**Background**

A consumer toy brand wants a small ready-to-fly quadcopter drone for beginners, with a friendly red and black ladybird look. It is made under contract and sold with the brand's 2.4 GHz handset. First-time pilots fly it indoors and in calm gardens, bump into walls and land hard. Price decides the sale, so this is a cheap product, made at 50,000 a year.

**Goals**

- Hold height, take off and land by itself.
- Fly for nine minutes on a charge, at an average of 7 W from a 3.7 V supply.
- Lift at least 1.3 times its own weight at 3.7 V.
- Show the pilot which end is the nose, also at dusk.
- Let the owner change the battery, propellers and bumpers by hand, without tools.

**Constraints**

- The craft, ready to fly, fits a tray space of 200 x 200 x 50 mm.
- Flying mass is at most 55 g.
- In a slow, level bump square against a flat wall, the blades must not touch first.
- It flies on after a fall of 1.5 m onto carpet.
- Fingers and hair can't reach any moving drive parts below the rotors. A blocked rotor must not overheat anything.
- The battery compartment must not open by a single push.
- The battery is charged outside the craft on the brand's USB charger, which takes one lithium cell with a two-pin BT2.0 plug.
- It must pass EN 71-1 and EN 62115.
- Use is dry, at 0 to 40 °C.

**Design reasoning**

## What 50 grams and nine minutes ask for

Nine minutes at 7 W is 7 · 0.15 = 1.05 Wh, or 0.28 Ah at 3.7 V. I take a 300 mAh cell, 20 x 32 x 6.5 mm and 8 g.

I aim for 44 g. Adding up the pieces gives about 48 g, still to be weighed, so I size everything with 48 g. Each rotor then carries 12 g in a hover.

For a crash I allow 50 times the weight on one corner: 0.048 · 9.81 · 50 = 24 N. That is an assumption to be tested.

## Large slow rotors or small fast ones

Cheap brushed coreless motors of 7 x 16 mm give 0.33 mN m continuously. For the same lift and blade shape, torque grows with rotor diameter and power falls with it.

| Option | Hover, per rotor | Verdict |
|---|---|---|
| 55 mm rotor on the motor's shaft | 0.8 · 55/82 = 0.54 mN m against 0.33 | Motor overloaded; hover power is 82/55 = 1.5 times higher, about 7.8 W |
| 82 mm rotor on the motor's shaft | 0.8 mN m against 0.33 | Motor overloaded |
| 82 mm rotor through a spur stage | 0.8 mN m against 1.2 | Chosen; about 5.2 W in a hover |

The shafts stand 90 mm apart across and 88 mm along, which leaves at least 6 mm between blade circles. Rotors on one diagonal turn the same way and those on the other the opposite way, so their torques cancel. Speed differences alone steer the craft.

## Bumpers: full rings or arcs

Full rings of the same section would reach 44.5 mm from each shaft, so neighbours 88 mm apart would collide. Wider spacing would fit the tray, but the extra rim adds about 0.7 g per corner, 2.8 g in all. I chose arcs of 71° on two struts to save that, and the model has them, but the danger to fingers outweighs the saving. The arcs press on by two pegs and can be replaced.

## The gear stage in each pod

The wheel has 49 teeth and the pinion 12, at module 0.3, a ratio of 4.08. The motor stands beside the rotor shaft, 9.27 mm inboard, with its shaft down. The arm stays low and the gears lie where a snap-on cap uncovers them.

- **Continuous:** 0.33 · 4.08 · 0.9 = 1.2 mN m. A hover needs 0.8 at 7,500 rpm.
- **Flat out on a full cell:** 0.8 · (9,900/7,500)² = 1.4 mN m. This exceeds 1.2, so full climbs must be short. The board's program must see to that; how long it may allow is to be tested.
- **Stalled:** 1.5 · 4.08 · 0.9 = 5.5 mN m, or 0.75 N at the teeth. This is slight for them, but the windings would overheat. The board reads the current and stops all motors within 0.3 s.

The rotor shaft is 1.5 mm hardened stainless steel in two bronze bushes. At 24 N sideways on the propeller, 13 mm above the upper bush, it sees 24 · 13 / 0.331 = 940 MPa. Hardened it yields near 1,300 MPa. A 1.2 mm shaft would see 1,840 MPa and bend.

The upper bush then pushes with 55 N on the plastic tube, 4.2 mm above its root: 55 · 4.2 / 16 = 14 MPa, which PP bears briefly. The pod's thin roof, 18.2 mm below the blow, must hold the tube against 24 · 18.2 = 437 N mm, and its stress isn't worked out yet.

## Cell above, board below

Laid in the belly, the cell would cover the vents and the power switch, and the belly narrows to about 17 mm at the waist against the cell's 20 mm. So the board lies low, over six vents, with the switch's knob through the belly. The cell lies above it on a deck and slides in from the tail behind a springy lip.

The door swings on two pins under the tail. Two tabs hold it, one on each side, and both must be pinched to open it.

A barometer under foam gives height. Two headlights, a searchlight in the chin and red front propellers mark the nose.

## Pieces and how they are made

At 50,000 sets a year, and 200,000 of most corner parts, moulds pay for every plastic piece. Frame walls are about 0.8 to 1.0 mm, with about 1° of draft.

| Piece | Count | Material | Process and what it asks |
|---|---|---|---|
| Upper and lower frame | 1 each | PP | Moulded; both part at a flat seam, z = 19 |
| Canopy | 1 | ABS | Moulded in red; side slides form the hooks' catches |
| Battery door | 1 | PP | Moulded; tabs cut free by two slits |
| Nose pod | 1 | ABS | Moulded; parts at its open back |
| Pod cap with foot | 4 | PP | Moulded; two slides meet in the foot's window |
| Guard | 4 | PP | Moulded; the parting follows the struts |
| Propeller | 2 of each hand | PP | Moulded; one mould per hand runs red and black |
| Main gear | 4 | acetal | Moulded; all teeth in one mould half |
| Pinion | 4 | PA6 | Moulded; teeth and bore in one half |
| Rotor shaft | 4 | stainless steel 420 | Pointed on a header, knurled by rolling, hardened, ground |
| Control board | 1 | FR4 | Etched, placed, reflowed |
| Barometer foam | 1 | foam | Die cut |

PP for the frames, feet and guards bends in a crash where a stiffer plastic would crack. It must be an impact copolymer, since plain PP turns brittle near 0 °C. ABS gives the canopy a better surface.

Bought parts are the motors, bushes, lamps, switch, connectors, cell and ten 1.4 mm screws.

## Wires out of sight

Each motor's two leads run down a duct beside its sleeve, through clips in the arm, to a 3 A plug on the board. A stalled motor draws 2.3 A, or 2.6 A on a full cell. The battery socket hangs on 40 mm leads, so the owner joins the plugs outside the open tail and tucks them in.

## Building and mending it

1. Lay the door's pins into the lower frame and screw in the board. Add the searchlight's ball and the headlights.
2. Press bushes, foam and motors into the upper frame.
3. Close the frames with eight screws from below, then press in the motor plugs from above.
4. Push the geared shafts up through the bushes and snap on the caps.
5. Press on guards and propellers. Put in the cell and snap on the canopy.

A worn gear comes out with its shaft once the propeller and cap are off. Propellers push on by hand, 0.03 mm tight over 5 mm.

## Check against the brief

- **Tray space:** met, at 179 x 173 x 43 mm.
- **55 g:** estimated at 48 g, 4 g over my own aim; to be weighed.
- **Nine minutes at 7 W, 3.7 V:** 1.11 Wh / 7 W = 9.5 min, but only with the cell almost emptied. To be tested; a gentle hover lasts longer. If it falls short, a larger cell and a roomier bay are needed.
- **Lift of 1.3:** estimated 70 g / 48 g = 1.46 at 3.7 V; to be tested.
- **Height hold, take-off and landing:** the sensors are there; to be tested.
- **Nose visible:** met by day, with red front propellers. Missed at dusk from behind, since the lamps show only from in front. A red lamp that shows to the rear must be added; the door fills the tail, so the lamp's place and leads are to be worked out.
- **Changes by hand:** met for the battery. Propellers and guards need no tool either, but the pull on their press fits is to be tested.
- **Wall bump:** in a level craft the guards stand ahead of the blades by 1.7 mm at the nose, 1.0 mm at the tail and 3.5 mm at the sides. How far they give in a slow bump is to be tested. The rim lies about 5.6 mm below the blade tips, so at the tail a lean of about 10° lets the blades touch first. The struts are thin and won't stop a fast hit. The full rings at blade height must cure the first, and stiffer struts the second.
- **Fall of 1.5 m:** to be tested. The pod's 0.8 mm roof round the shaft tube is the least certain place; if the sum for it comes out too high, ribs must tie the tube to the pod's wall.
- **Covered drive:** met for fingers, since pod and cap enclose the gears. For hair, a plain tube would leave the spinning shaft bare in the 0.6 mm gap under the propeller's hub. So a collar on the tube rises 2.0 mm round the upper bush's 0.4 mm flange and the hub's narrow end, and covers the gap with 2.0 - 0.4 - 0.6 = 1.0 mm to spare. A skirt on the hub would run into the web beside the motor. A hole through the cap would bare the shaft's lower end, so its bore is blind, over a floor of 0.8 mm. Whether a loose hair can still work its way down the 0.45 mm between collar and hub is to be tested.
- **Blocked rotor:** cut-off provided; to be tested.
- **Battery compartment:** met at the door, since two tabs must be pressed. Missed at the canopy, which also covers the battery and comes off by hand; whether one push can spring its hooks is to be tested. Screws must hold the canopy as well, since the owner reaches the cell by the door. Ahead of the cell there is room for one, but at the tail less than 4 mm is left between the cell's lane and the wall, under the canopy's slope; the screws' place there is to be worked out.
- **Charger:** met, with one cell on a BT2.0 plug.
- **EN 71-1, EN 62115 and 0 to 40 °C:** missed for the open rotors, which fingers can reach from the side; the rest is to be tested. The arcs must become full rings at blade height, on shafts set wider apart. Two struts on the outer side would leave a ring's inner half free to bend into the blades, so what carries it there is to be worked out. With 2.8 g more, the estimated lift is 70 / 50.8 = 1.38 times the weight. Stiffer struts and the other changes may add only 3 g before it falls to 1.3 (70 / 1.3 = 53.8 g), so it is to be tested with all of them in place.
- **Cheap product:** not costed. Moulds, parts and assembly are to be priced, and the brand asked for its target.

## Open points

The model that follows doesn't have these changes yet:

- **Rings, stiffer struts and canopy screws:** they hold up release, since a child could be hurt.
- **Tail lamp:** it holds up release too, since the brief asks for dusk.

design.py (build123d, millimetres) builds the pieces and their assembly, and ends with product, the parts list, where each made piece names the folder of its shop programs. Its other words: bodies: what moves as one, the first standing still; joins: how the copies of a body hold; joints: a tree, each at 0 in the pose drawn; after: joints that move first; holds_by: the pair that keeps a setting, or hand, or load; lifted: off the floor for this move; stops: copies that meet at the end of a range; couples: gears, screws, belts and cables; cables: drawn only; order: each copy with the way it comes from, and how far; show: about six seconds of the product at work; limbs: a latch, tab or flap that bends as part of its piece; yearly: how many are made in a year; spec: the ratings, loads, sizes and flows of such a product; drives: what moves each axis; balances: it walks, flies, swims or balances. Part 1 of 2:

FILE: design.py
"""Angry Bug 2.0, a toy quadcopter with four geared rotors. The nose points to -y, the pilot's left is +x."""

import copy
import functools
import math

from build123d import *


# All mouldings
WALL, BELLY_WALL, COVER_WALL, DRAFT = 0.8, 0.9, 0.9, 1  # PP parts, the lower frame, ABS covers
CORE_DRAFT = 1.4  # on the deep round cores in the pods
SHUT_OFF = 3  # the lean of edges at which the halves of a mould meet
PLAY = 0.1  # between mouldings that lie in each other
LATCH_PLAY = 0.15  # behind a barb that has caught
ARC = "arc"  # marks the middle point of an arc in an outline

# Rotor axes. Along an arm, u runs outward from the rotor shaft and v across.
ROTOR_X, ROTOR_Y = 45, 44
FRONT_SWEEP, REAR_SWEEP = 38, 35
SEAM = 19

# Spur stage
MODULE, PRESSURE_ANGLE, DEDENDUM, BACKLASH = 0.3, 20, 1.4, 0.06
GEAR_TEETH, PINION_TEETH, PINION_SHIFT = 49, 12, 0.3
MESH_PLAY = 0.03  # on the centre distance, for the mouldings' scatter; with it the backlash is 0.085
MOTOR_U = -MODULE * ((GEAR_TEETH + PINION_TEETH) / 2 + PINION_SHIFT) - MESH_PLAY
GEAR_Z, GEAR_FACE, GEAR_RIM_R, GEAR_HUB_D, GEAR_HUB_Z = 13.2, 1.8, 6.1, 3.4, 12
SPOKES, SPOKE_W, SPOKE_T = 3, 1.6, 1
GUSSET_R, GUSSET_W = 3.8, 1.4  # under the spokes' roots
PINION_Z, PINION_FACE, PINION_PRESS = 12.6, 3, 0.02
PINION_FLATS, PINION_CRUSH = 3, 0.1  # flats in its bore, which the motor's plain shaft crushes
PRESS = 0.05  # the main gear on its knurl, and plugs in their sockets

# Coreless motor 716
MOTOR_D, MOTOR_L, MOTOR_Z, MOTOR_PRESS = 7, 16, 16.2, 0.1
MOTOR_SHAFT_D, MOTOR_SHAFT_L = 1, 4
MOTOR_RIBS, MOTOR_RIB_W, MOTOR_RIB_STEP, MOTOR_RIB_LEAD, MOTOR_PAD_H = (0, 141, -141), 1, 0.01, 0.6, 3
MOTOR_SEAT_R, MOTOR_TOP = (MOTOR_D - MOTOR_PRESS) / 2, MOTOR_Z + MOTOR_L

# Rotor shaft and its bushes
SHAFT_D, SHAFT_L, SHAFT_Z, SHAFT_POINT, END_FLOAT = 1.5, 32, 9, 0.3, 0.15
BUSH_D, BUSH_BORE, BUSH_L, BUSH_FLANGE_D, BUSH_FLANGE_T, BUSH_LEAD = 3, 1.54, 1.6, 3.8, 0.4, 0.15  # oil-filled flanged bush 1.5 x 3 x 2
BUSH_PRESS = 0.1
BUSH_SEAT_D = BUSH_D - BUSH_PRESS

# Gear pod
POD_R, POD_NECK_R, POD_TAIL_U, POD_TAIL_W = 9, 4.75, -14.8, 6.4
POD_SHOULDER, POD_TOP, POD_BEVEL, POD_BULGE = 21.6, 23.8, 1.9, 0.35
TUBE_D, TUBE_TOP, WEB_TOP = 5.6, 28.6, 28.3
COLLAR_TOP = TUBE_TOP + 2  # the tube's collar keeps hair from the shaft under the propeller's hub
TUBE_INNER_D, TUBE_FOOT = 5, 16.5
SLEEVE_D, SLEEVE_TOP, SLEEVE_EDGE_R = 9, 33.7, 0.4
SLEEVE_GRIP, SLEEVE_WAIST = 30.2, 27  # the bore grips the can above the first and opens below it
SLEEVE_SLOT_ANGLE, SLEEVE_SLOT_W, SLEEVE_SLOT_Z, SLEEVE_SLOT_R = 123, 1.7, 27.5, 3.1  # the slots taper by SHUT_OFF
DUCT_U, DUCT_D = -12.4, 5.4
SHELF_R, SHELF_HOLE_D = 8.4, 5.2
REGISTER_ANGLE, REGISTER_W, REGISTER_H = 72, 1, 1

# Pod cap and foot
CAP_SEAM, CAP_KNEE, CAP_BOTTOM, CAP_BEVEL = 13.5, 11.9, 11.1, 0.8
CAP_STEP_U, CAP_STEP_L, CAP_STEP_H = -8.5, 5, 0.8
BOWL_R, BOWL_BOTTOM_R, BOWL_Z, BOWL_CONE = 6.3, 5.4, 8.5, 0.2
CUP_R, CUP_Z = 3.2, 9.6
EYE_D, EYE_Z, EYE_HOLE_D = 3.6, 7.8, 2.2
ANVIL_D, ANVIL_GAP, ANVIL_RIBS, ANVIL_RIB_W = 4, 0.3, 4, 0.8  # it backs the gear's hub when a propeller is pressed on
FOOT = [(6.5, 11.3), (2.9, 0), (-0.4, 0), (-10.6, 9.8), (-10.6, 11.3)]
FOOT_WINDOW = [(3.3, 9), (1.3, 2.8), (-0.1, 2.8), (-4.6, 7.5), (-4.6, 9)]
FOOT_W, FOOT_TIP_W, FOOT_EDGE_R = 4.6, 4, 0.5
OUTER_LOOP_W, INNER_LOOP_W, LOOP_LEG, LOOP_TOP = 6, 4, 1, 16
BARB, BARB_TOP, BARB_H = 0.5, 14.7, 1

# Arms: (u, half width, top, bottom) at the pod and inside the body
ARM_ENDS = [(-11, 3.4, 23, 14.5), (-44, 4.5, 25.3, 13.9)]
ARM_SHOULDER, ARM_KNEE, ARM_FLOOR, ARM_BEVEL, ARM_RIB, ARM_TUCK = 21.3, 16.7, 15.1, 30, 1.35, 0.55
GROOVE_U, GROOVE_W, GROOVE_DEPTH = (-16.5, -36), 2.6, 0.3

# Thread-forming screws 1.4 x 5 in the arms and 1.4 x 4 in the board
SCREW_D, FRAME_SCREW_L, BOARD_SCREW_L, SCREW_HEAD_D, SCREW_HEAD_H = 1.4, 5, 4, 2.7, 1.16
SCREW_U, COUNTERBORE_D = (-22, -32), 3
PILOT_D, CLEARANCE_D, BOSS_D, SPIGOT_H, TIP_ROOM = 1.1, 1.7, 2.9, 1.2, 0.6
SCREW_SEAT = SEAM - SPIGOT_H - WALL

# Body: half outlines (x, y) from the nose to the tail
NOSE = [(0, -35.6, ARC), (9.6, -34.4), (13, -30.8, ARC), (14.4, -25), (14.2, -12)]
WAIST_X, TAIL_Y, FRAME_END = 12.2, 35, 33.3
FLANK = [(WAIST_X, 10.6), (15, 16.8), (14.9, 25), (14.2, FRAME_END)]
BODY = [*NOSE, (WAIST_X, -1.6), *FLANK]
CANOPY_TAIL = (12, TAIL_Y)
HEAD_LEVELS = [
    (SEAM, [*NOSE, (11.6, 1.5)]),
    (16, [(0, -35, ARC), (9.4, -33.7), (12.5, -30.3, ARC), (13.8, -24.6), (13.6, -12.8), (11, -1)]),
    (13, [(0, -33.5, ARC), (8.9, -32.1), (11.5, -29, ARC), (12.6, -24), (12.5, -13.8), (9.6, -5.5)]),
    (10.5, [(0, -31.2, ARC), (8.2, -29.8), (10.2, -27.3, ARC), (11, -23.3), (11, -14.6), (7.6, -9)]),
    (8.2, [(0, -27.8, ARC), (7.2, -26.6), (8.5, -24.8, ARC), (9, -22.3), (9, -15.4), (5, -11.5)]),
]
TRUNK_KNEE, BELLY_Z, TRUNK_END = 12, 8.6, [(26.6, 9), (29.4, SEAM)]
TRUNK_LEVELS = [
    (SEAM, [(WAIST_X, -19), *FLANK]),
    (TRUNK_KNEE, [(11.9, -18), (11.9, 10.7), (14.4, 17), (13.8, 25), (13.2, 33)]),
    (BELLY_Z, [(8.4, -17), (9, 11), (10.2, 17.4), (10.2, 25), (9.8, 32)]),
]
BELLY_PAD, BELLY_PAD_Y, BELLY_PAD_H = (14, 18, 3), -0.5, 0.2
VENTS, VENT_PITCH, VENT_W, VENT_L, VENT_Y = 6, 2.1, 1, 3.4, -15.2
PORT_D, PORT_Y = 1.2, -9.9

# Chin with its searchlight, and the headlights
CHIN_R, CHIN_Y, CHIN_Z, CHIN_SLOT_W, CHIN_SLOT_TOP, CHIN_SLOT_Y = 8.2, -27, 11, 7.4, 15.7, -27.5
BALL_R = CHIN_R - BELLY_WALL - PLAY
BALL_TAB_W, BALL_TAB_T, BALL_SHOULDER_W = 3, 1.2, 5
BALL_STOP_X, BALL_STOP_Z, BALL_STOP_LEAD = 2, 5.2, 0.3
BARREL_D, BARREL_L, BARREL_BEVEL = 6.6, 8.5, 0.6
LAMP_D, LAMP_L, LAMP_FLANGE_D, LAMP_FLANGE_T = 3, 4.2, 3.8, 1  # 3 mm LED
LAMP_OUT = 0.5
LAMP_SEAT = BARREL_L + LAMP_OUT - LAMP_L  # the shoulder for its flange, from the ball's centre
LIGHT_X, LIGHT_TIP_Y, SOCKET_D, SOCKET_Y = 7, -37.6, 6.4, -35.9
LED_D, LED_L, LED_FLANGE_D, LED_FLANGE_T, LED_LEAD_W = 4.8, 4.4, 5.8, 0.9, 3.4  # 4.8 mm straw-hat LED
LED_FLANGE_Y = LIGHT_TIP_Y + LED_L

# Canopy: rows of (y, crown, shoulder x, shoulder z, x of the bevel at CANOPY_BASE), and its seam (y, z)
CANOPY_ROWS = [
    (-37, 26, 8, 25.2, 13.5), (-33, 28.1, 10.5, 26.5, 16.5), (-26, 29.6, 13, 27.4, 20), (-17, 30.3, 13.4, 27.9, 19),
    (-9, 30.9, 12.9, 28.5, 18), (-2, 31.3, 11.2, 29.5, 17.5), (10, 31.8, 10.3, 30.2, 19), (20, 31.7, 10.2, 30.1, 21.5),
    (29, 31, 10, 29.7, 21.5), (36, 29.9, 9.8, 28.8, 21),
]
CANOPY_BASE, CANOPY_EDGE_R = 21, 2
RIM = [(-40, 23), (-28.5, 23.2), (-25.5, 25.4), (-11, 25.4), (-2.5, 27), (10, 27), (16.8, 25.4), (40, 25.4)]
BROW = [(9.4, 22), (9.4, 22.8), (7, 25.4)]
TAIL_NOTCH = [(12.4, 24), (12.4, 25.2), (10.2, 27.2)]
RECESS, RECESS_DEPTH = [(8.2, 17), (7.6, 31.8)], 0.5
HOOK_AT, HOOK_W, HOOK_BARB, HOOK_RELEASE, HOOK_TIP = [(11.7, -11.7), (12.7, 18.3)], 3.5, 0.55, 0.25, 17
HOOK_LEDGE_H, CANOPY_RIB_X, CANOPY_RIB_Y = 2, 5, (-3, 24)

# Battery bay for a 652030 cell with its protection board
CELL, CELL_Y, CELL_PLAY, CELL_SWELL = (20, 32, 6.5), 9, 0.3, 0.5
PULL_TAB_W, PULL_TAB_T, PULL_TAB_Y, PULL_TAB_Z = 8, 0.2, 33.8, 15
DECK_Y, DECK_WINDOW_W, DECK_WINDOW_Y, DECK_SLOT_X, DECK_SLOT_Y = (-9.7, 27.2), 15, (-2.4, 3), 9.4, 9.8
RAIL_Y, RAIL_FLARE_Y, RAIL_FLARE, RAIL_H, STOP_W, STOP_H = (-3, 13), 21, 20, 3, 8, 4
FINGER_W, FINGER_T, FINGER_LIP, FINGER_HOLD, FINGER_LEAD = 8, 1.2, 1.2, 55, 30  # the last two: the slopes of its lip
CELL_BACK, DECK_TOP, RAIL_X = CELL_Y + CELL[1] / 2 + CELL_PLAY, SEAM + WALL, CELL[0] / 2 + CELL_PLAY

# Battery door
DOOR_X, DOOR_FRONT, DOOR_TONGUE_Y, DOOR_KNEE, DOOR_BOTTOM, DOOR_ARCH_R = 12.4, 27.6, 19.6, 11.3, 7.5, 36
DOOR_CORNER, DOOR_BEVEL, DOOR_HOLE, DOOR_GROOVE_Y, DOOR_RIB_X = 0.5, 4.8, (-2.5, 29), 32.2, 5.1
TAB_T, TAB_SLIT, TAB_ROOT, TAB_TOP, TAB_GIVE = 1.4, 1, 14, 25.1, 6
TAB_BARB, TAB_BARB_Y, CATCH_Z = 0.7, 29.1, 22.5
PAD_X, PAD_Y, PAD_Z, PAD_RIBS, PAD_RIB_PITCH, PAD_RIB_D = 14.7, 31, 17, 3, 1.3, 0.8
FLANK_END = PAD_Y - 0.4
HINGE_Y, HINGE_Z, HINGE_D, HINGE_PLAY, DOOR_OPEN = 21, 9, 1.8, 0.1, 148
LUG_X, LUG_W, LUG_Y, LUG_Z, HATCH_Y = 9.4, 2.5, (17.4, 23.7), 6.7, 17.8
LUG_STEP_Y, LUG_STEP_Z = 19, 7.6
SILL_T, SILL_TOP = 1.2, 11.5

# Control board and what sits on it
BOARD_W, BOARD_Y, BOARD_Z, BOARD_T, BOARD_CORNER = 20.5, (-22, 15.5), 13.6, 0.8, 1
BOARD_SCREWS, BOARD_RESTS = [(7.8, -13.5), (-7.8, 6.5)], [(-8, -12), (8, 7)]
BOARD_TOP = BOARD_Z + BOARD_T
SWITCH_AT, SWITCH, SWITCH_KNOB, SWITCH_KNOB_L, SWITCH_TRAVEL = (6.7, -6), (3.7, 8.5, 3.5), 1.5, 3, 2  # SS12D00G3
BARO_AT, FOAM_D, FOAM_T, FOAM_PRESS, FOAM_CUP_H = (-7, -6.5), 5.5, 5, 0.4, 2.5
SMALL_PITCH, SMALL_SOCKET, SMALL_PLUG = 1.2, (1.8, 4.5, 1.4), (0.6, 3.7, 1.2)  # Molex Pico-EZmate, mated from above; the widths add a pitch for each pin
MOTOR_SOCKET_X, SOCKET_INSET, PLUG_LIFT, AERIAL_AT = 6.8, 0.4, 0.35, (6.1, 6.2)
BT_BODY, BT_NOSE, BT_PITCH, BT_AT = (5.5, 3.2, 6.2), (3, 2.2, 5), 2, (23.7, 13.2)  # BT2.0, lying across the tail under the deck
PIGTAIL_Y, PIGTAIL_PITCH = 13.4, 4.6

# Leads
LEAD_D, BATTERY_LEAD_D, LEAD_BEND = 0.6, 1.1, 3.1  # AWG 28 and 24; the bends' radius, in diameters
LEAD_U, LEAD_Z, LEAD_ROOM_Z = -13.65, 20.3, 16.6  # in the duct, along an arm, and in the body
CLIP_W, CLIP_PINCH, CLIP_LEAD = 0.8, 0.1, 0.5
LEAD_LOOP_Y, LIGHT_LOOP_Y, BATTERY_LOOP_Y = -27.6, -25, 32.8
LED_PITCH, LED_PIN_L, AERIAL_L = 2.54, 2.5, 30

# Guard
GUARD_R, GUARD_Z, GUARD_T, GUARD_H, GUARD_SPAN = 43.8, 36.2, 1.4, 2.6, 34
STRUT = [(7, 23), (27, 26), (GUARD_R, 35.9)]
STRUT_W, STRUT_H, ROD_EDGE_R = 1.5, 1.7, 0.4
SEAT_R, SEAT_Z, SEAT_SPAN, BASE_TOP = 4.9, 22, 58, 24.1
PEG_R, PEG_D, PEG_L = 6.4, 1.6, 2.7
PEG_FLATS, PEG_PRESS = 1.35, 0.1  # the pegs are square, and only their round corners crush in the holes
NOTCH_R, NOTCH_SPAN, NOTCH_H = 7.2, 16, 0.7  # for a fingernail

# Propeller: blade rows of (radius, leading y, trailing y, leading z, trailing z, thickness)
HUB_D, HUB_TOP, HUB_FLANGE_D, HUB_FLANGE_Z, HUB_RECESS_D = 4.8, 43, 7.2, 41.2, 3
HUB_GAP = 0.6  # over the upper bush: more than the shaft sinks when the hub is pressed on
HUB_Z = TUBE_TOP + BUSH_FLANGE_T + HUB_GAP
HUB_NECK_D, HUB_SHOULDER = 3.1, COLLAR_TOP + HUB_GAP  # the neck turns inside the tube's collar
HUB_GRIP, HUB_PRESS, HUB_FLOOR = 5, 0.03, 1  # it grips the shaft's upper knurl and seats on its point
BLADE_ROWS = [
    (2, 1.9, -2.2, 42.2, 41.8, 1.1), (6, 2.8, -4.6, 42.4, 39.9, 1.1), (11, 3.6, -7.5, 42.5, 37.9, 1), (16, 4, -8.5, 42.5, 37.5, 0.9),
    (24, 4, -7.4, 42.5, 38.8, 0.9), (32, 3.4, -5.4, 42.5, 40.3, 0.8), (37.5, 2.5, -3.6, 42.6, 41.4, 0.8), (40.9, 0.9, -1.6, 42.6, 42.2, 0.7),
]
BLADES, BLADE_EDGE, CAMBER = 2, 0.5, 0.05

# The four corners: name, side, end, sense of rotation seen from above, angle of the blades
CORNERS = [("front left", 1, -1, -1, 100), ("front right", -1, -1, 1, 115), ("rear right", -1, 1, -1, 95), ("rear left", 1, 1, 1, 55)]


def lean(height, degrees=DRAFT):
    return height * math.tan(math.radians(degrees))


def arm_place(side, end):
    sweep = math.radians(REAR_SWEEP if end > 0 else FRONT_SWEEP)
    return Pos(side * ROTOR_X, end * ROTOR_Y) * Rot(Z=math.degrees(math.atan2(end * math.sin(sweep), side * math.cos(sweep))))


ARMS = [arm_place(side, end) for _, side, end, _, _ in CORNERS]
UP = (Align.CENTER, Align.CENTER, Align.MIN)


def on_arms(shape):
    """A copy of its own for each of the four arms."""
    return [place * copy.deepcopy(shape) for place in ARMS]


def level(z):
    return Plane.XY.offset(z)


def station(y):
    return Plane.XZ.offset(-y)


def outline(plane, half, inset=0.0):
    """A face on the plane, symmetric about the plane's y axis; half runs upward on the right. inset moves it inward all round."""
    ring = [*half, *((-p[0], *p[1:]) for p in reversed(half) if p[0])]
    corners = [Vector(p[:2]) for p in ring]
    points = []
    for before, here, after in zip(corners[-1:] + corners, corners, corners[1:] + corners[:1]):
        first, second = ((b - a).normalized().rotate(Axis.Z, 90) for a, b in ((before, here), (here, after)))
        points.append(here + (first + second) * (inset / (1 + first.dot(second))))
    with BuildSketch(plane) as sketch:
        with BuildLine():
            for k, point in enumerate(points):
                following = (k + 1) % len(ring)
                if ARC in ring[k]:
                    ThreePointArc(points[k - 1], point, points[following])
                elif ARC not in ring[following]:
                    Line(point, points[following])
        make_face()
    return sketch.sketch


def block(x, y, z, draft=0):
    """A block between two values on each axis. With draft it narrows from its first z toward its second."""
    with BuildPart() as part:
        with BuildSketch(level(z[0])):
            with Locations((sum(x) / 2, sum(y) / 2)):
                Rectangle(abs(x[1] - x[0]), abs(y[1] - y[0]))
        extrude(amount=z[1] - z[0], taper=draft)
    return part.part


def post(d, z, at=(0, 0), draft=DRAFT):
    """A round post or core pin, d across at its first z, that narrows toward its second."""
    with BuildPart() as part:
        with BuildSketch(Plane.XZ):
            Polygon((0, z[0]), (d / 2, z[0]), (d / 2 - lean(abs(z[1] - z[0]), draft), z[1]), (0, z[1]), align=None)
        revolve(axis=Axis.Z)
    return part.part.translate((*at, 0))


def rib(plan, z, side=1, draft=0):
    """An upright prism on an anticlockwise plan (x, y), on one side of the body. With draft it narrows from its first z toward its second."""
    with BuildPart() as part:
        with BuildSketch(level(z[0])):
            Polygon(*((side * x, y) for x, y in plan[::side]), align=None)
        extrude(amount=abs(z[1] - z[0]), dir=(0, 0, z[1] - z[0]), taper=draft)
    return part.part


def turned(profile, span=180):
    """A profile (r, z) turned about z, by span to each side of +x."""
    with BuildPart() as part:
        with BuildSketch(Plane.XZ.rotated((0, 0, -span))):
            Polygon(*profile, align=None)
        revolve(axis=Axis.Z, revolution_arc=2 * span)
    return part.part


def across(width):
    return (-width / 2, width / 2)


def pilot_hole(depth):
    """The cored hole for a thread-forming screw, from z = 0 down, with a lead-in."""
    r, lead = PILOT_D / 2 + lean(depth, DRAFT) / 2, 0.2
    return turned([(0, 0), (r + lead, 0), (r, -lead), (r - lean(depth - lead), -depth), (0, -depth)])


# ---------------------------------------------------------------- arms and pods


def pod_outline(z, inset=0.0):
    """The teardrop round the main gear and the motor."""
    r, tail = POD_R - inset, POD_TAIL_W / 2 - inset
    cos = (POD_R - POD_NECK_R) / -MOTOR_U
    sin = math.sqrt(1 - cos**2)
    neck = (r - tail * sin) / cos
    return outline(level(z).rotated((0, 0, -90)), [(tail, POD_TAIL_U + min(inset, WALL + 0.2)), (tail, -neck), (r * sin, -r * cos), (0, r, ARC)])


def arm_at(u):
    """Half width, top and bottom of an arm at u."""
    (u0, *near), (u1, *far) = ARM_ENDS
    return [a + (b - a) * (u - u0) / (u1 - u0) for a, b in zip(near, far)]


@functools.cache
def upper_arm_body(wall=0.0):
    """The upper half of an arm and its pod; with a wall, the room inside."""
    with BuildPart() as body:
        side, shoulder, top, roof = wall + lean(POD_SHOULDER - SEAM), POD_SHOULDER - 0.4 * wall, POD_BEVEL + 0.4 * wall, POD_TOP - wall
        loft([pod_outline(SEAM, wall), pod_outline(shoulder, side)], ruled=True)
        loft([pod_outline(shoulder, side), pod_outline((shoulder + roof + POD_BULGE) / 2, (side + top - POD_BULGE) / 2), pod_outline(roof, top)])
        sections = []
        for u, half, top, _ in ARM_ENDS:
            roof = top - wall * (1 + GROOVE_DEPTH / WALL)
            side, shoulder = half - wall - lean(ARM_SHOULDER - SEAM), ARM_SHOULDER - 0.3 * wall
            points = [(half - wall, SEAM), (side, shoulder), (side - lean(roof - shoulder, ARM_BEVEL), roof)]
            sections.append(outline(Plane.YZ.offset(u), points))
        loft(sections, ruled=True)
    return body.part


def turret(d, foot, u):
    """The outside of the motor's sleeve or of its wire duct."""
    with BuildPart() as part:
        add(post(d, (foot, SLEEVE_TOP), (u, 0), DRAFT / 2))
        fillet(part.faces().sort_by(Axis.Z)[-1].edges(), SLEEVE_EDGE_R)
    return part.part


def sleeve_slots():
    slot = block((SLEEVE_SLOT_R, SLEEVE_D), across(SLEEVE_SLOT_W), (SLEEVE_TOP + 1, SLEEVE_SLOT_Z), SHUT_OFF)
    return [Pos(MOTOR_U) * Rot(Z=way * SLEEVE_SLOT_ANGLE) * slot for way in (1, -1)]


def motor_room(grow=0.0):
    """The sleeve's bore with its seat, stop and wire duct."""
    seat, top, roof = MOTOR_SEAT_R + grow, MOTOR_TOP + grow, SLEEVE_TOP - WALL + grow
    waist, duct = seat + 2 * PLAY, DUCT_D / 2 - WALL + PLAY / 2 + grow
    with BuildPart() as room:
        with Locations((MOTOR_U, 0)):
            add(turned([(0, SEAM), (waist + lean(SLEEVE_WAIST - SEAM, CORE_DRAFT), SEAM), (waist, SLEEVE_WAIST), (seat + PLAY, SLEEVE_GRIP - 0.4), (seat, SLEEVE_GRIP), (seat, top),
                        (seat - WALL, top), (seat - WALL - 0.2, roof), (0, roof)]))
        with Locations((DUCT_U, 0)):
            add(turned([(0, SEAM), (duct, SEAM), (duct - lean(top - 1 - SEAM, CORE_DRAFT), top - 1), (duct - 0.5, roof), (0, roof)]))
    return room.part


def motor_ribs():
    """Three ribs, each ending at the seam in a pad that grips the can; the core strips past the pads. The outer rib runs on to the shaft tube and holds the gears' distance."""
    face, back, top, pad = MOTOR_SEAT_R + MOTOR_RIB_STEP, -MOTOR_U - BUSH_SEAT_D / 2, SLEEVE_GRIP + PLAY, SEAM + MOTOR_PAD_H
    with BuildPart() as ribs:
        with Locations(*(Pos(MOTOR_U) * Rot(Z=angle) for angle in MOTOR_RIBS)):
            add(block((0, back), across(MOTOR_RIB_W), (top, SEAM), DRAFT * 0.7))
        with Locations((MOTOR_U, 0)):
            add(turned([(0, SEAM), (face + MOTOR_RIB_LEAD / 2, SEAM), (face, SEAM + MOTOR_RIB_LEAD), (face, pad), (face + lean(top - pad, DRAFT * 0.7), pad + MOTOR_RIB_LEAD),
                        (face, top), (0, top)]), mode=Mode.SUBTRACT)
        add(upper_arm_body(WALL / 2) + motor_room(WALL / 2), mode=Mode.INTERSECT)
    return ribs.part


def lead_clips(u):
    """A nib on each wall beside the screw boss at u. A motor's two leads are pushed in side by side between nib and boss, clear of the seam."""
    half, top, _ = arm_at(u)
    face, mouth = BOSS_D / 2 + 2 * LEAD_D - CLIP_PINCH, SEAM + CLIP_LEAD / 2
    with BuildPart() as clips:
        with BuildSketch(Plane.YZ.offset(u)):
            for way in (1, -1):
                profile = [(half, mouth), (face + CLIP_LEAD, mouth), (face + lean(top - SEAM) / 4, mouth + CLIP_LEAD), (face - lean(top - SEAM) * 3 / 4, top), (half, top)]
                Polygon(*((way * v, z) for v, z in profile), align=None)
        extrude(amount=CLIP_W / 2, both=True)
        add(upper_arm_body(WALL / 2), mode=Mode.INTERSECT)
    return clips.part


def registers():
    """Two lugs that centre the lower frame's ring on the main gear."""
    r, tip = POD_R - BELLY_WALL - PLAY, SEAM - REGISTER_H
    with BuildPart() as lug:
        with BuildSketch(Plane.XZ):
            Polygon((r - WALL, tip), (r - 0.3, tip), (r, tip + 0.5), (r, SEAM), (POD_R - WALL / 2, SEAM), (POD_R - WALL / 2 - PLAY, POD_SHOULDER), (r - WALL - PLAY, POD_TOP - WALL), align=None)
        extrude(amount=REGISTER_W / 2, both=True)
        add(block((0, POD_R + 1), across(REGISTER_W), (POD_TOP, tip), DRAFT), mode=Mode.INTERSECT)
    return [Rot(Z=way * REGISTER_ANGLE) * lug.part for way in (1, -1)]


PEGS = [(PEG_R * math.cos(math.radians(GUARD_SPAN)), way * PEG_R * math.sin(math.radians(GUARD_SPAN))) for way in (1, -1)]


@functools.cache
def upper_arm():
    with BuildPart() as arm:
        add(upper_arm_body())
        add([turret(SLEEVE_D, POD_SHOULDER - 0.5, MOTOR_U), turret(DUCT_D, ARM_SHOULDER + 0.3, DUCT_U)])
        add(block((MOTOR_U, 0), across(WALL + 0.2), (POD_TOP - 0.5, WEB_TOP), DRAFT))
        add(upper_arm_body(WALL), mode=Mode.SUBTRACT)
        add(motor_room(), mode=Mode.SUBTRACT)
        add([motor_ribs(), *registers()])
        add(sleeve_slots(), mode=Mode.SUBTRACT)
        # Groove along the top
        loft([outline(Plane.YZ.offset(u), [(GROOVE_W / 2, arm_at(u)[1] - GROOVE_DEPTH), (GROOVE_W / 2 + 0.2, arm_at(u)[1] + 0.2)]) for u in GROOVE_U], ruled=True, mode=Mode.SUBTRACT)
        # Seat for the guard, with a boss for each of its pegs
        inside = POD_R - WALL / 2
        add(turned([(SEAT_R - WALL, SEAT_Z - WALL), (inside, SEAT_Z - WALL), (POD_R - POD_BEVEL - 0.2, POD_TOP - WALL / 2), (SEAT_R - WALL, POD_TOP - WALL / 2)], SEAT_SPAN + 9))
        with Locations(Rot(Z=GUARD_SPAN), Rot(Z=-GUARD_SPAN)):
            add(block((PEG_R - PEG_D / 2 - WALL, inside), across(PEG_D + 2 * WALL), (SEAT_Z - WALL / 2, SEAT_Z - PEG_L), DRAFT))
        add(turned([(SEAT_R, SEAT_Z), (POD_R + 1, SEAT_Z), (POD_R + 1, POD_TOP + 1), (SEAT_R, POD_TOP + 1)], SEAT_SPAN), mode=Mode.SUBTRACT)
        for peg in PEGS:
            with Locations((*peg, SEAT_Z)):
                CounterSinkHole(PEG_D / 2, PEG_D / 2 + 0.3, SEAT_Z - SEAM, 90)
        # Shaft tube, with a bush seat in each end
        roof, seat, middle = POD_TOP - WALL / 2, BUSH_SEAT_D / 2, (TUBE_FOOT + TUBE_TOP) / 2
        add(post(TUBE_D, (roof, COLLAR_TOP)))
        add(post(BUSH_FLANGE_D + 2 * PLAY, (TUBE_TOP, COLLAR_TOP), draft=-DRAFT), mode=Mode.SUBTRACT)
        add(post(TUBE_INNER_D, (roof, TUBE_FOOT), draft=CORE_DRAFT))
        bore = [(seat + 0.2, 0), (seat, 0.2), (seat, BUSH_L + 0.4), (seat - 0.1, middle - TUBE_FOOT)]
        add(turned([(0, TUBE_FOOT), *((r, TUBE_FOOT + h) for r, h in bore), *((r, TUBE_TOP - h) for r, h in bore[-2::-1]), (0, TUBE_TOP)]), mode=Mode.SUBTRACT)
        # Screw bosses, whose ends are spigots in the lower frame
        for u in SCREW_U:
            add(post(BOSS_D + 0.1, (arm_at(u)[1] - GROOVE_DEPTH - WALL / 2, SEAM - SPIGOT_H), (u, 0)))
            add(lead_clips(u))
            with Locations(Plane((u, 0, SEAM - SPIGOT_H), z_dir=(0, 0, -1))):
                add(pilot_hole(FRAME_SCREW_L - WALL + TIP_ROOM), mode=Mode.SUBTRACT)
    return arm.part


@functools.cache
def lower_arm_body(wall=0.0):
    """The lower half of an arm without its pod; with a wall, the room inside."""
    sections = []
    for u, half, _, bottom in ARM_ENDS:
        side = half - wall - lean(SEAM - ARM_KNEE)
        if wall:
            points = [(side, ARM_FLOOR + wall), (half - wall, SEAM)]
        else:
            points = [(half - ARM_RIB, ARM_FLOOR), (half - ARM_RIB + 0.1, bottom), (half - ARM_TUCK, bottom), (side, ARM_KNEE), (half, SEAM)]
        sections.append(outline(Plane.YZ.offset(u), points))
    with BuildPart() as body:
        loft(sections, ruled=True)
    return body.part


@functools.cache
def pod_ring(wall=0.0):
    with BuildPart() as ring:
        loft([pod_outline(CAP_SEAM, wall + lean(SEAM - CAP_SEAM)), pod_outline(SEAM, wall)], ruled=True)
    return ring.part


def cap_step(grow=0.0):
    """The raised part of the cap's seam on both flanks."""
    return block((CAP_STEP_U - CAP_STEP_L / 2 - grow, CAP_STEP_U + CAP_STEP_L / 2 + grow), across(2 * POD_R), (CAP_SEAM - 1, CAP_SEAM + CAP_STEP_H + grow))


# The cap's two latches: the face that carries the barb, the way it looks, the loop's width
LATCHES = [(POD_R + 0.1, 1, OUTER_LOOP_W), (POD_TAIL_U, -1, INNER_LOOP_W)]


def loop_window():
    """Where the cap's inner loop passes the arm's floor."""
    return block((POD_TAIL_U - WALL - BARB - 3 * PLAY, POD_TAIL_U), across(INNER_LOOP_W + 2 * PLAY), (BARB_TOP, LOOP_TOP + 0.5))


def loop_lane():
    """The strip of the pod's outer end along which the cap's outer loop slides."""
    return block((0, 2 * POD_R), across(OUTER_LOOP_W + 2 * lean(SEAM - CAP_SEAM, SHUT_OFF)), (SEAM, CAP_SEAM), SHUT_OFF)


@functools.cache
def lower_arm():
    with BuildPart() as arm:
        add(lower_arm_body())
        add(pod_ring())
        add(pod_ring(BELLY_WALL), mode=Mode.SUBTRACT)
        add(lower_arm_body(BELLY_WALL), mode=Mode.SUBTRACT)
        # Shelf that keeps the motor in its sleeve, open round the pinion
        with BuildSketch(level(ARM_FLOOR)):
            add(pod_outline(0, WALL / 2))
            with Locations((POD_TAIL_U / 2 + MOTOR_U / 2, 0)):
                Rectangle(MOTOR_U - POD_TAIL_U + 2, 2 * POD_R, mode=Mode.INTERSECT)
            Circle(SHELF_R, mode=Mode.SUBTRACT)
            with Locations((MOTOR_U, 0)):
                Circle(SHELF_HOLE_D / 2, mode=Mode.SUBTRACT)
        extrude(amount=BELLY_WALL)
        add(cap_step(PLAY / 2), mode=Mode.SUBTRACT)
        # A flat and a barb for each of the cap's loops
        add(loop_window(), mode=Mode.SUBTRACT)
        add(block((POD_R - WALL + 0.1, LATCHES[0][0]), across(2 * OUTER_LOOP_W), (CAP_SEAM, SEAM), DRAFT) & loop_lane())
        for face, way, width in LATCHES:
            with BuildSketch(Plane.XZ):
                Polygon(*((face + way * out, BARB_TOP - down) for out, down in [(-0.4, 0), (-0.4, BARB_H), (-0.2, BARB_H), (BARB, 0.3), (BARB, 0)]), align=None)
            extrude(amount=width / 2 - LOOP_LEG - PLAY, both=True)
        # Screw seats, sunk from below
        for u in SCREW_U:
            add(post(COUNTERBORE_D + 2 * BELLY_WALL + 0.2, (ARM_FLOOR + WALL / 2, SEAM), (u, 0)))
            add(block((u - WALL, u + WALL), across(2 * arm_at(u)[0] - WALL), (ARM_FLOOR + WALL / 2, SEAM), DRAFT))
            add(post(COUNTERBORE_D + 0.1, (ARM_FLOOR, SCREW_SEAT), (u, 0)), mode=Mode.SUBTRACT)
            with Locations((u, 0, SEAM)):
                CounterBoreHole(CLEARANCE_D / 2, BOSS_D / 2 + 2 * PLAY, SPIGOT_H, SEAM - ARM_FLOOR)
    return arm.part


# ---------------------------------------------------------------- body


@functools.cache
def below_rim():
    """All that lies under the seam between the upper frame and the canopy."""
    with BuildPart() as part:
        with BuildSketch(Plane.YZ):
            Polygon((RIM[-1][0], SEAM), *RIM[::-1], (RIM[0][0], SEAM), align=None)
        extrude(amount=30, both=True)
        extrude(outline(station(NOSE[2][1] - 2), BROW), amount=5, dir=(0, -1, 0))
        extrude(outline(station(FRAME_END), TAIL_NOTCH), amount=5, dir=(0, 1, 0))
    return part.part


@functools.cache
def body_prism(inset=0.0, draft=DRAFT, tail=None):
    """The body's plan from the seam up, leaning in by draft. Without a tail its last side runs on past the frame's end."""
    height, (x0, y0), (x1, y1) = 15, *BODY[-2:]
    plan = [*BODY, tail] if tail else [*BODY[:-1], (x1 + (x1 - x0) / 2, y1 + (y1 - y0) / 2)]
    with BuildPart() as part:
        loft([outline(level(SEAM), plan, inset), outline(level(SEAM + height), plan, inset + lean(height, draft))], ruled=True)
    return part.part


RIM_WALL = WALL + 2 * lean(RIM[-1][1] - SEAM)  # the upper frame's side wall at the seam; it tapers on both sides


def light_seats(grow=0.0):
    """The rooms of both headlights, with their flanges and leads."""
    r, flange, leads = (d / 2 + PLAY / 2 + grow for d in (LED_D, LED_FLANGE_D, LED_LEAD_W))
    front, back = LED_FLANGE_Y - PLAY / 2 - grow, LED_FLANGE_Y + LED_FLANGE_T + LATCH_PLAY + grow
    seat = turned([(0, LIGHT_TIP_Y), (r, LIGHT_TIP_Y), (r, front), (flange, front), (flange, back), (leads, back), (leads, back + 1.5), (0, back + 1.5)])
    return [Pos(side * LIGHT_X, 0, SEAM) * Rot(X=-90) * Rot(Z=90) * seat for side in (1, -1)]


def light_sockets(way):
    """The halves of the two rings round the headlights that lie above (1) or below (-1) the seam."""
    with BuildPart() as rings:
        with BuildSketch(station(SOCKET_Y)):
            with Locations((LIGHT_X, SEAM), (-LIGHT_X, SEAM)):
                Circle(SOCKET_D / 2)
        extrude(amount=SOCKET_Y - LED_FLANGE_Y - 0.5)
        split(bisect_by=level(SEAM), keep=Keep.TOP if way > 0 else Keep.BOTTOM)
    return rings.part


LIGHT_BLOCK_X = (LIGHT_X - LED_FLANGE_D / 2 - WALL, LIGHT_X + LED_FLANGE_D / 2 + 2 * WALL)
LIGHT_BLOCK_Y = (NOSE[0][1], LED_FLANGE_Y + LED_FLANGE_T + PLAY + WALL)
HINGE_END = LUG_X + LUG_W - WALL


def hook_slot(side, x, y):
    """Where one of the canopy's hooks passes the deck, with room to give inward. Its ends hold the canopy lengthwise."""
    inner = x - COVER_WALL - HOOK_BARB - PLAY
    return block((side * inner, side * (x + PLAY)), [y + v for v in across(HOOK_W + 3 * PLAY)], (SEAM, SEAM + HOOK_LEDGE_H + PLAY), -DRAFT)


def door_catch(side, bottom=CATCH_Z):
    """The rib at the flank's end behind which a tab of the door catches. Its ramp also leads the tab in."""
    tip, front, wall = DOOR_X + PLAY, TAB_BARB_Y + LATCH_PLAY, FLANK[-1][0] - WALL / 2
    return rib([(tip, front), (wall, front), (wall, FLANK_END), (tip + 1, FLANK_END), (tip, front + 0.3)], (RIM[-1][1], bottom), side, -DRAFT)


def ball_slot():
    return block(across(BALL_TAB_W + 2 * PLAY), (CHIN_Y - BALL_TAB_T - PLAY, CHIN_Y + PLAY), (SEAM, DECK_TOP + 1))


@functools.cache
def make_upper_frame():
    with BuildPart() as fittings:
        # Deck for the cell. The two slots free the finger and open on the rear motors' sockets
        (front_x, front_y), (rear_x, rear_y) = HOOK_AT
        ledge, edge = front_y - HOOK_W / 2 - WALL - 2 * PLAY, rear_x + PLAY + WALL
        with BuildSketch(level(SEAM)):
            add(outline(Plane.XY, [(DECK_SLOT_X, DECK_Y[0]), (DECK_SLOT_X, ledge), (20, ledge), (20, FLANK[1][1]), (edge, FLANK[1][1]), (edge, DECK_Y[1]),
                                   (DECK_SLOT_X, DECK_Y[1]), (DECK_SLOT_X, DECK_SLOT_Y)]))
            with Locations((0, sum(DECK_WINDOW_Y) / 2)):
                RectangleRounded(DECK_WINDOW_W, DECK_WINDOW_Y[1] - DECK_WINDOW_Y[0], 1.5, mode=Mode.SUBTRACT)
        extrude(amount=WALL)
        stop = CELL_Y - CELL[1] / 2 - CELL_PLAY
        add(block(across(STOP_W), (stop - WALL - 0.1, stop), (DECK_TOP, DECK_TOP + STOP_H), DRAFT))
        for side in (1, -1):
            # Rail along the cell, which flares toward the door
            mouth, back = RAIL_X + lean(DECK_Y[1] - RAIL_FLARE_Y, RAIL_FLARE), RAIL_X + WALL
            add(rib([(RAIL_X, RAIL_Y[0]), (20, RAIL_Y[0]), (20, RAIL_Y[1]), (back, RAIL_Y[1]), (back, RAIL_FLARE_Y), (mouth + WALL, DECK_Y[1]), (mouth, DECK_Y[1]), (RAIL_X, RAIL_FLARE_Y)],
                    (DECK_TOP + RAIL_H, DECK_TOP), side, -DRAFT / 2))
            # Ledges for the canopy's hooks, and the headlights' saddles
            add(block((side * (rear_x + PLAY), side * edge), (RAIL_Y[1] + 1.5, RAIL_FLARE_Y + 0.5), (DECK_TOP, SEAM + HOOK_LEDGE_H), DRAFT))
            add([hook_slot(side, *at) for at in HOOK_AT], mode=Mode.SUBTRACT)
            add(block([side * x for x in LIGHT_BLOCK_X], LIGHT_BLOCK_Y, (SEAM, SEAM + LED_FLANGE_D / 2 + WALL), DRAFT))
        # Tongue that holds the nose pod down
        add(block(across(2 * LIGHT_BLOCK_X[0] + 1), (NOSE[0][1], CHIN_Y + 1.5), (SEAM, DECK_TOP)))
        add(ball_slot(), mode=Mode.SUBTRACT)
        add(body_prism(WALL / 2), mode=Mode.INTERSECT)
        # Springy finger with a lip that the cell drops in behind
        crest, under = CELL_BACK + lean(FINGER_LIP, 90 - FINGER_HOLD), DECK_TOP - FINGER_T
        tip = crest + lean(FINGER_LIP, 90 - FINGER_LEAD)
        with BuildSketch(Plane.YZ):
            Polygon((DECK_WINDOW_Y[1] + 1, SEAM), (DECK_SLOT_Y - 2, under), (tip - 0.1, under), (tip, SEAM), (tip, DECK_TOP), (crest, DECK_TOP + FINGER_LIP), (CELL_BACK, DECK_TOP),
                    (DECK_WINDOW_Y[1] + 1, DECK_TOP), align=None)
        extrude(amount=FINGER_W / 2, both=True)
        # Cup that holds the foam on the barometer
        add(post(FOAM_D - FOAM_PRESS + 2 * WALL + 0.1, (SEAM, SEAM - FOAM_CUP_H), BARO_AT))
        add(post(FOAM_D - FOAM_PRESS, (SEAM, SEAM - FOAM_CUP_H), BARO_AT, -DRAFT), mode=Mode.SUBTRACT)
    with BuildPart() as frame:
        add(body_prism())
        add(below_rim(), mode=Mode.INTERSECT)
        add(on_arms(upper_arm_body(WALL)), mode=Mode.SUBTRACT)
        add(on_arms(upper_arm()))
        add(light_sockets(1))
        add(body_prism(RIM_WALL, -DRAFT), mode=Mode.SUBTRACT)
        add([door_catch(1), door_catch(-1)])
        add(block(across(2 * WAIST_X + 10), (FLANK_END, TAIL_Y + 5), (SEAM, 30)), mode=Mode.SUBTRACT)
        add(fittings.part)
        add(light_seats(), mode=Mode.SUBTRACT)
        # Posts that keep the door's pins in their lugs
        for side in (1, -1):
            add(block((side * LUG_X, side * (HINGE_END - 3 * PLAY)), (HINGE_Y - HINGE_D / 2, HINGE_Y + HINGE_D / 2), (SEAM, HINGE_Z + HINGE_D / 2 + HINGE_PLAY), DRAFT))
    return frame.part


@functools.cache
def hull(wall=0.0):
    """Head, trunk and chin of the lower frame; with a wall, the room inside."""
    with BuildPart() as body:
        loft([outline(level(z), half, wall * (1 + 0.9 * (k / 4) ** 2)) for k, (z, half) in enumerate(HEAD_LEVELS)])
        if wall:
            split(bisect_by=level(HEAD_LEVELS[-1][0] + wall))
        loft([outline(level(z + rise * wall), half, inset * wall) for (z, half), rise, inset in zip(TRUNK_LEVELS, (0, 0.45, 1), (1, 1, 0.45))], ruled=True)
        r = CHIN_R - wall
        with BuildSketch(Plane.YZ.offset(0).shift_origin((0, CHIN_Y, CHIN_Z))):
            with BuildLine():
                RadiusArc((0, -r), (r, 0), -r)
                Polyline((r, 0), (r + lean(SEAM - CHIN_Z), SEAM - CHIN_Z), (0, SEAM - CHIN_Z), (0, -r))
            make_face()
        revolve(axis=Axis((0, CHIN_Y, 0), (0, 0, 1)))
    return body.part


def chin_slot():
    """The slot in which the searchlight shows: round at both ends."""
    r = CHIN_SLOT_W / 2
    with BuildPart() as slot:
        with BuildSketch(station(CHIN_Y - 5)):
            with Locations((0, CHIN_SLOT_TOP - r)):
                Circle(r)
        extrude(amount=6)
        with BuildSketch(level(0)):
            with BuildLine():
                w = r + lean(CHIN_SLOT_TOP)
                Polyline((-w, CHIN_SLOT_Y - w), (-w, CHIN_Y - 12), (w, CHIN_Y - 12), (w, CHIN_SLOT_Y - w))
                ThreePointArc((w, CHIN_SLOT_Y - w), (0, CHIN_SLOT_Y), (-w, CHIN_SLOT_Y - w))
            make_face()
        extrude(amount=CHIN_SLOT_TOP - r, taper=DRAFT)
    return slot.part


def belly_openings():
    """Vents, the barometer's port and the switch's slot."""
    with BuildPart() as openings:
        with BuildSketch(level(BELLY_Z - 1)):
            with Locations((0, VENT_Y)):
                with GridLocations(VENT_PITCH, 0, VENTS, 1):
                    Rectangle(VENT_W, VENT_L)
            with Locations((0, PORT_Y)):
                Circle(PORT_D / 2)
            with Locations(SWITCH_AT):
                Rectangle(SWITCH_KNOB + 0.8, SWITCH_KNOB + SWITCH_TRAVEL + 0.8)
        extrude(amount=2.4)
    return openings.part


def hatch():
    """The opening in the belly that the door fills."""
    return block(across(2 * LUG_X), (HATCH_Y, TAIL_Y + 5), (LUG_Z - 1, TRUNK_KNEE))


def behind_trunk(ahead=0.0):
    """What lies behind the lower frame's slanted end."""
    (y0, z0), (y1, z1) = TRUNK_END
    with BuildPart() as part:
        extrude(outline(station(TAIL_Y + 5), [(FLANK[-2][0] + 0.3, 0), (FLANK[-2][0] + 0.3, SEAM + 1)]), amount=15, dir=(0, -1, 0))
        split(bisect_by=Plane((0, y0 - ahead, z0), z_dir=(0, z1 - z0, y0 - y1)))
    return part.part


def hinge_pockets():
    with BuildPart() as pockets:
        with BuildSketch(Plane.YZ):
            with Locations((HINGE_Y, HINGE_Z + 1.5)):
                SlotCenterToCenter(3, HINGE_D + 2 * HINGE_PLAY, rotation=90)
        extrude(amount=HINGE_END, both=True)
    return pockets.part


@functools.cache
def make_lower_frame():
    with BuildPart() as fittings:
        # Saddles behind the headlights
        for side in (1, -1):
            add(block([side * x for x in (LIGHT_X - 0.5, LIGHT_BLOCK_X[1])], LIGHT_BLOCK_Y, (BELLY_Z, SEAM), DRAFT * 0.6))
        # Two ribs in the chin behind the nose pod's rim, which take a push on the searchlight
        face, foot = CHIN_Y + LATCH_PLAY, CHIN_Z - CHIN_R
        with BuildSketch(Plane.YZ):
            Polygon((face - lean(BALL_STOP_Z - foot), foot), (CHIN_Y + CHIN_R, foot), (CHIN_Y + CHIN_R, BALL_STOP_Z), (face + BALL_STOP_LEAD, BALL_STOP_Z), (face, BALL_STOP_Z - BALL_STOP_LEAD), align=None)
        side_view = extrude(amount=CHIN_R, both=True, mode=Mode.PRIVATE)
        add([block([side * BALL_STOP_X + x for x in across(WALL)], (CHIN_Y - 1, CHIN_Y + CHIN_R), (foot, CHIN_Z), DRAFT) & side_view for side in (1, -1)])
        # Bosses and rests for the board
        for at in BOARD_SCREWS:
            add(post(BOSS_D + 0.2, (BELLY_Z - 0.5, BOARD_Z), at))
        for at in BOARD_RESTS:
            add(post(2 * WALL + 0.2, (BELLY_Z - 0.5, BOARD_Z), at))
        # Sill along the hatch, on which the open door stops
        add(block(across(2 * WAIST_X + 6), (HATCH_Y - SILL_T, HATCH_Y), (BELLY_Z, SILL_TOP), DRAFT))
        add(hull(WALL / 2), mode=Mode.INTERSECT)
    with BuildPart() as frame:
        add(hull())
        with BuildSketch(level(BELLY_Z)):
            with Locations((0, BELLY_PAD_Y)):
                RectangleRounded(*BELLY_PAD)
        extrude(amount=-BELLY_PAD_H, taper=45)
        with Locations(*ARMS):
            add(lower_arm_body(BELLY_WALL), mode=Mode.SUBTRACT)
            add(lower_arm())
        add(light_sockets(-1))
        add(hull(BELLY_WALL), mode=Mode.SUBTRACT)
        add(behind_trunk(), mode=Mode.SUBTRACT)
        add(fittings.part)
        add(light_seats(), mode=Mode.SUBTRACT)
        add([chin_slot(), belly_openings(), hatch()], mode=Mode.SUBTRACT)
        # Lugs for the door, with pockets that are open from inside
        for side in (1, -1):
            add(block((side * LUG_X, side * (LUG_X + LUG_W)), LUG_Y, (HINGE_Z + 1.8, LUG_Z), DRAFT))
            add(block((side * (LUG_X - 1), side * (LUG_X + LUG_W + 1)), (LUG_Y[0] - 1, LUG_STEP_Y), (LUG_Z - 1, LUG_STEP_Z), DRAFT), mode=Mode.SUBTRACT)
        add(hinge_pockets(), mode=Mode.SUBTRACT)
        with Locations(*((*at, BOARD_Z) for at in BOARD_SCREWS)):
            add(pilot_hole(BOARD_SCREW_L - BOARD_T + TIP_ROOM), mode=Mode.SUBTRACT)
    return frame.part


@functools.cache
def dome(wall=0.0):
    """The canopy's top and bevels; with a wall, the room under them."""
    sections = []
    for k, (y, crown, x, z, foot) in enumerate(CANOPY_ROWS):
        before, after = CANOPY_ROWS[max(k - 1, 0)], CANOPY_ROWS[min(k + 1, len(CANOPY_ROWS) - 1)]
        slope = (after[1] - before[1]) / (after[0] - before[0])
        with BuildSketch(station(y)) as section:
            add(outline(Plane.XY, [(foot, CANOPY_BASE), (x, z), (0, crown, ARC)], wall * math.hypot(1, slope)))
            fillet(section.vertices().sort_by(Axis.Y)[-2:], CANOPY_EDGE_R - wall)
        sections.append(section.sketch)
    with BuildPart() as body:
        loft(sections)
    return body.part


def recess_prism(grow=0.0):
    with BuildPart() as prism:
        with BuildSketch(level(RIM[-1][1])) as plan:
            add(outline(Plane.XY, RECESS, -grow))
            fillet(plan.vertices(), 1 + grow)
        extrude(amount=10)
    return prism.part

def hook_prisms(profile):
    """A profile (outward, z) at each of the canopy's hooks, with draft on its ends."""
    with BuildPart() as prisms:
        for x, y in HOOK_AT:
            with BuildSketch(station(y)):
                for side in (1, -1):
                    Polygon(*((side * (x + out), z) for out, z in profile), align=None)
            extrude(amount=HOOK_W, both=True)
        add([block(across(40), [y + v for v in across(HOOK_W)], (HOOK_TIP, 32), -DRAFT * 0.6) for _, y in HOOK_AT], mode=Mode.INTERSECT)
    return prisms.part


@functools.cache
def make_canopy():
    rim, knee = RIM[-1][1], RIM[-1][1] - 0.6
    with BuildPart() as room:
        add(dome(COVER_WALL))
        add(body_prism(COVER_WALL, tail=CANOPY_TAIL), mode=Mode.INTERSECT)
        add(recess_prism(COVER_WALL) - dome(COVER_WALL + RECESS_DEPTH), mode=Mode.SUBTRACT)
    with BuildPart() as fittings:
        # Two ribs along the cell, ramped toward the door
        (front, back), under = CANOPY_RIB_Y, DECK_TOP + CELL[2] + CELL_SWELL
        with BuildSketch(Plane.YZ):
            Polygon((front - 4, 32), (front, under), (back, under), (back + 9, 32), align=None)
        extrude(amount=2 * CANOPY_RIB_X, both=True)
        add([block([x + v for v in across(COVER_WALL)], across(2 * TAIL_Y), (under, 32), -DRAFT * 0.6) for x in (CANOPY_RIB_X, -CANOPY_RIB_X)], mode=Mode.INTERSECT)
        # Hooks that catch under the deck. Their catches slope, so that the canopy can be prised off
        add(hook_prisms([(-COVER_WALL - 0.1, knee), (0, knee), (HOOK_BARB, rim), (2 * COVER_WALL, rim + PLAY), (2 * COVER_WALL, 31), (-COVER_WALL - 0.2, 31)]))
        add(body_prism(COVER_WALL / 2, tail=CANOPY_TAIL), mode=Mode.INTERSECT)
        add(dome(COVER_WALL * 0.8), mode=Mode.INTERSECT)
        catch = SEAM - LATCH_PLAY / 3
        add(hook_prisms([(-COVER_WALL, HOOK_TIP), (-0.2, HOOK_TIP), (HOOK_BARB, catch - HOOK_RELEASE - 0.3), (HOOK_BARB, catch - HOOK_RELEASE), (0, catch), (0, knee), (-COVER_WALL - 0.1, knee)]))
    with BuildPart() as canopy:
        add(dome())
        add(body_prism(tail=CANOPY_TAIL), mode=Mode.INTERSECT)
        add(below_rim(), mode=Mode.SUBTRACT)
        add(room.part, mode=Mode.SUBTRACT)
        add(recess_prism() - dome(RECESS_DEPTH), mode=Mode.SUBTRACT)
        add(fittings.part)
    return canopy.part


@functools.cache
def door_body(wall=0.0):
    """The door's cup, before its front is cut back; with a wall, the room inside. Its cheeks are TAB_T / WALL times as thick as the rest."""
    top, cheek = TAIL_NOTCH[-1][1] + 1, wall * TAB_T / WALL
    below, tuck, above = lean(SEAM - DOOR_KNEE), lean(SEAM - DOOR_KNEE, SHUT_OFF), lean(top - SEAM, DRAFT * 0.6)
    if wall:
        levels = [(DOOR_BOTTOM - 0.3, DOOR_BEVEL + 1.6 * cheek, 1.3 + wall), (DOOR_KNEE + 0.45 * cheek, cheek + 1.5 * below, wall + tuck), (top, cheek, wall)]
    else:
        levels = [(DOOR_BOTTOM - 0.3, DOOR_BEVEL, 1.2), (DOOR_KNEE, below, tuck), (SEAM, 0, 0), (top, above, above)]
    with BuildPart() as body:
        corner = DOOR_CORNER - 0.4 * wall
        loft([outline(level(z), [(DOOR_X - side, 5), (DOOR_X - side, TAIL_Y - rear - corner), (DOOR_X - side - corner, TAIL_Y - rear)]) for z, side, rear in levels], ruled=True)
        with Locations((0, 20, DOOR_BOTTOM + DOOR_ARCH_R)):
            Cylinder(DOOR_ARCH_R - wall, 60, rotation=(90, 0, 0), mode=Mode.INTERSECT)
    return body.part


def door_slits():
    """They part the cheeks from the rear plate, so that each is a latch tab. The plate's edge stops a tab that is pressed too far."""
    outer = DOOR_X - TAB_T - 0.3
    return [block((side * (outer - TAB_SLIT), side * outer), (TAIL_Y - 3, TAIL_Y + 1), (TAB_ROOT, TAIL_NOTCH[-1][1] + 1), -DRAFT * 0.6) for side in (1, -1)]


@functools.cache
def make_battery_door():
    top, plate = TAIL_NOTCH[-1][1] - PLAY / 2, DOOR_X - TAB_T - TAB_SLIT
    with BuildPart() as door:
        add(door_body())
        add(door_body(WALL), mode=Mode.SUBTRACT)
        # Side view: the tongue, the cheeks, the rear plate
        with BuildSketch(Plane.YZ):
            Polygon((DOOR_TONGUE_Y, 0), (TAIL_Y + 1, 0), (TAIL_Y + 1, top), (DOOR_FRONT + lean(top - SEAM), top), (DOOR_FRONT, SEAM), (DOOR_FRONT, HINGE_Z + 1), (DOOR_TONGUE_Y, HINGE_Z + 1), align=None)
        extrude(amount=20, both=True, mode=Mode.INTERSECT)
        add(door_slits(), mode=Mode.SUBTRACT)
        for side in (1, -1):
            add(block((side * plate, side * 20), (0, TAIL_Y + 1), (TAB_TOP, top)), mode=Mode.SUBTRACT)
            add(block((side * (LUG_X - 2 * PLAY), side * 20), (0, DOOR_FRONT), (0, SEAM)), mode=Mode.SUBTRACT)
            add(block((side * (DOOR_X - 0.4), side * 20), [DOOR_GROOVE_Y + y for y in across(TAB_SLIT)], (DOOR_BOTTOM, PAD_Z), DRAFT), mode=Mode.SUBTRACT)
            # The tab's barb, which leads in with its front
            barb = [(DOOR_X - 0.4, DOOR_FRONT), (DOOR_X + TAB_BARB, TAB_BARB_Y - 0.3), (DOOR_X + TAB_BARB, TAB_BARB_Y), (DOOR_X - 0.4, TAB_BARB_Y)]
            add(rib(barb, (SEAM, TAB_TOP), side, DRAFT / 2))
            # Ribbed pad behind the frame's flank: both are pinched to open the door
            root, rear = DOOR_X - DOOR_CORNER - 0.2, TAIL_Y - 0.1
            pad = [(root, PAD_Y), (PAD_X, PAD_Y), (PAD_X, rear), (root, rear)]
            add(rib(pad, (SEAM, TAB_TOP), side, DRAFT))
            add(rib(pad, (SEAM, PAD_Z), side, 20))
            add(block((side * DOOR_X, side * (PAD_X - WALL - 0.2)), (PAD_Y + WALL + 0.2, rear - WALL - 0.2), (TAB_TOP, SEAM), DRAFT), mode=Mode.SUBTRACT)
            for k in range(PAD_RIBS):
                add(post(PAD_RIB_D, (SEAM, TAB_TOP), (side * (PAD_X - 0.1), (PAD_Y + rear) / 2 + (k - (PAD_RIBS - 1) / 2) * PAD_RIB_PITCH)))
            # Hinge pin
            with BuildSketch(Plane.YZ.offset(side * (LUG_X - 2))):
                with Locations((HINGE_Y, HINGE_Z)):
                    Circle(HINGE_D / 2)
            extrude(amount=side * (HINGE_END - 2 * PLAY - LUG_X + 2))
            # Rib from the pin to the cheek, and one that keeps the cell in
            add(block((side * (LUG_X - 2 * PLAY), side * (LUG_X - 2 * PLAY - 1.4)), (HINGE_Y - HINGE_D / 2, TAIL_Y), (DOOR_BOTTOM, HINGE_Z + 2.5), DRAFT) & door_body(WALL / 2))
            add(block([side * DOOR_RIB_X + x for x in across(WALL + 0.3)], (CELL_BACK, TAIL_Y), (DOOR_BOTTOM, DECK_TOP + 3), DRAFT / 2) & door_body(WALL / 2))
        with Locations((*DOOR_HOLE, DOOR_KNEE)):
            Hole(PORT_D / 2, DOOR_KNEE)
    return door.part
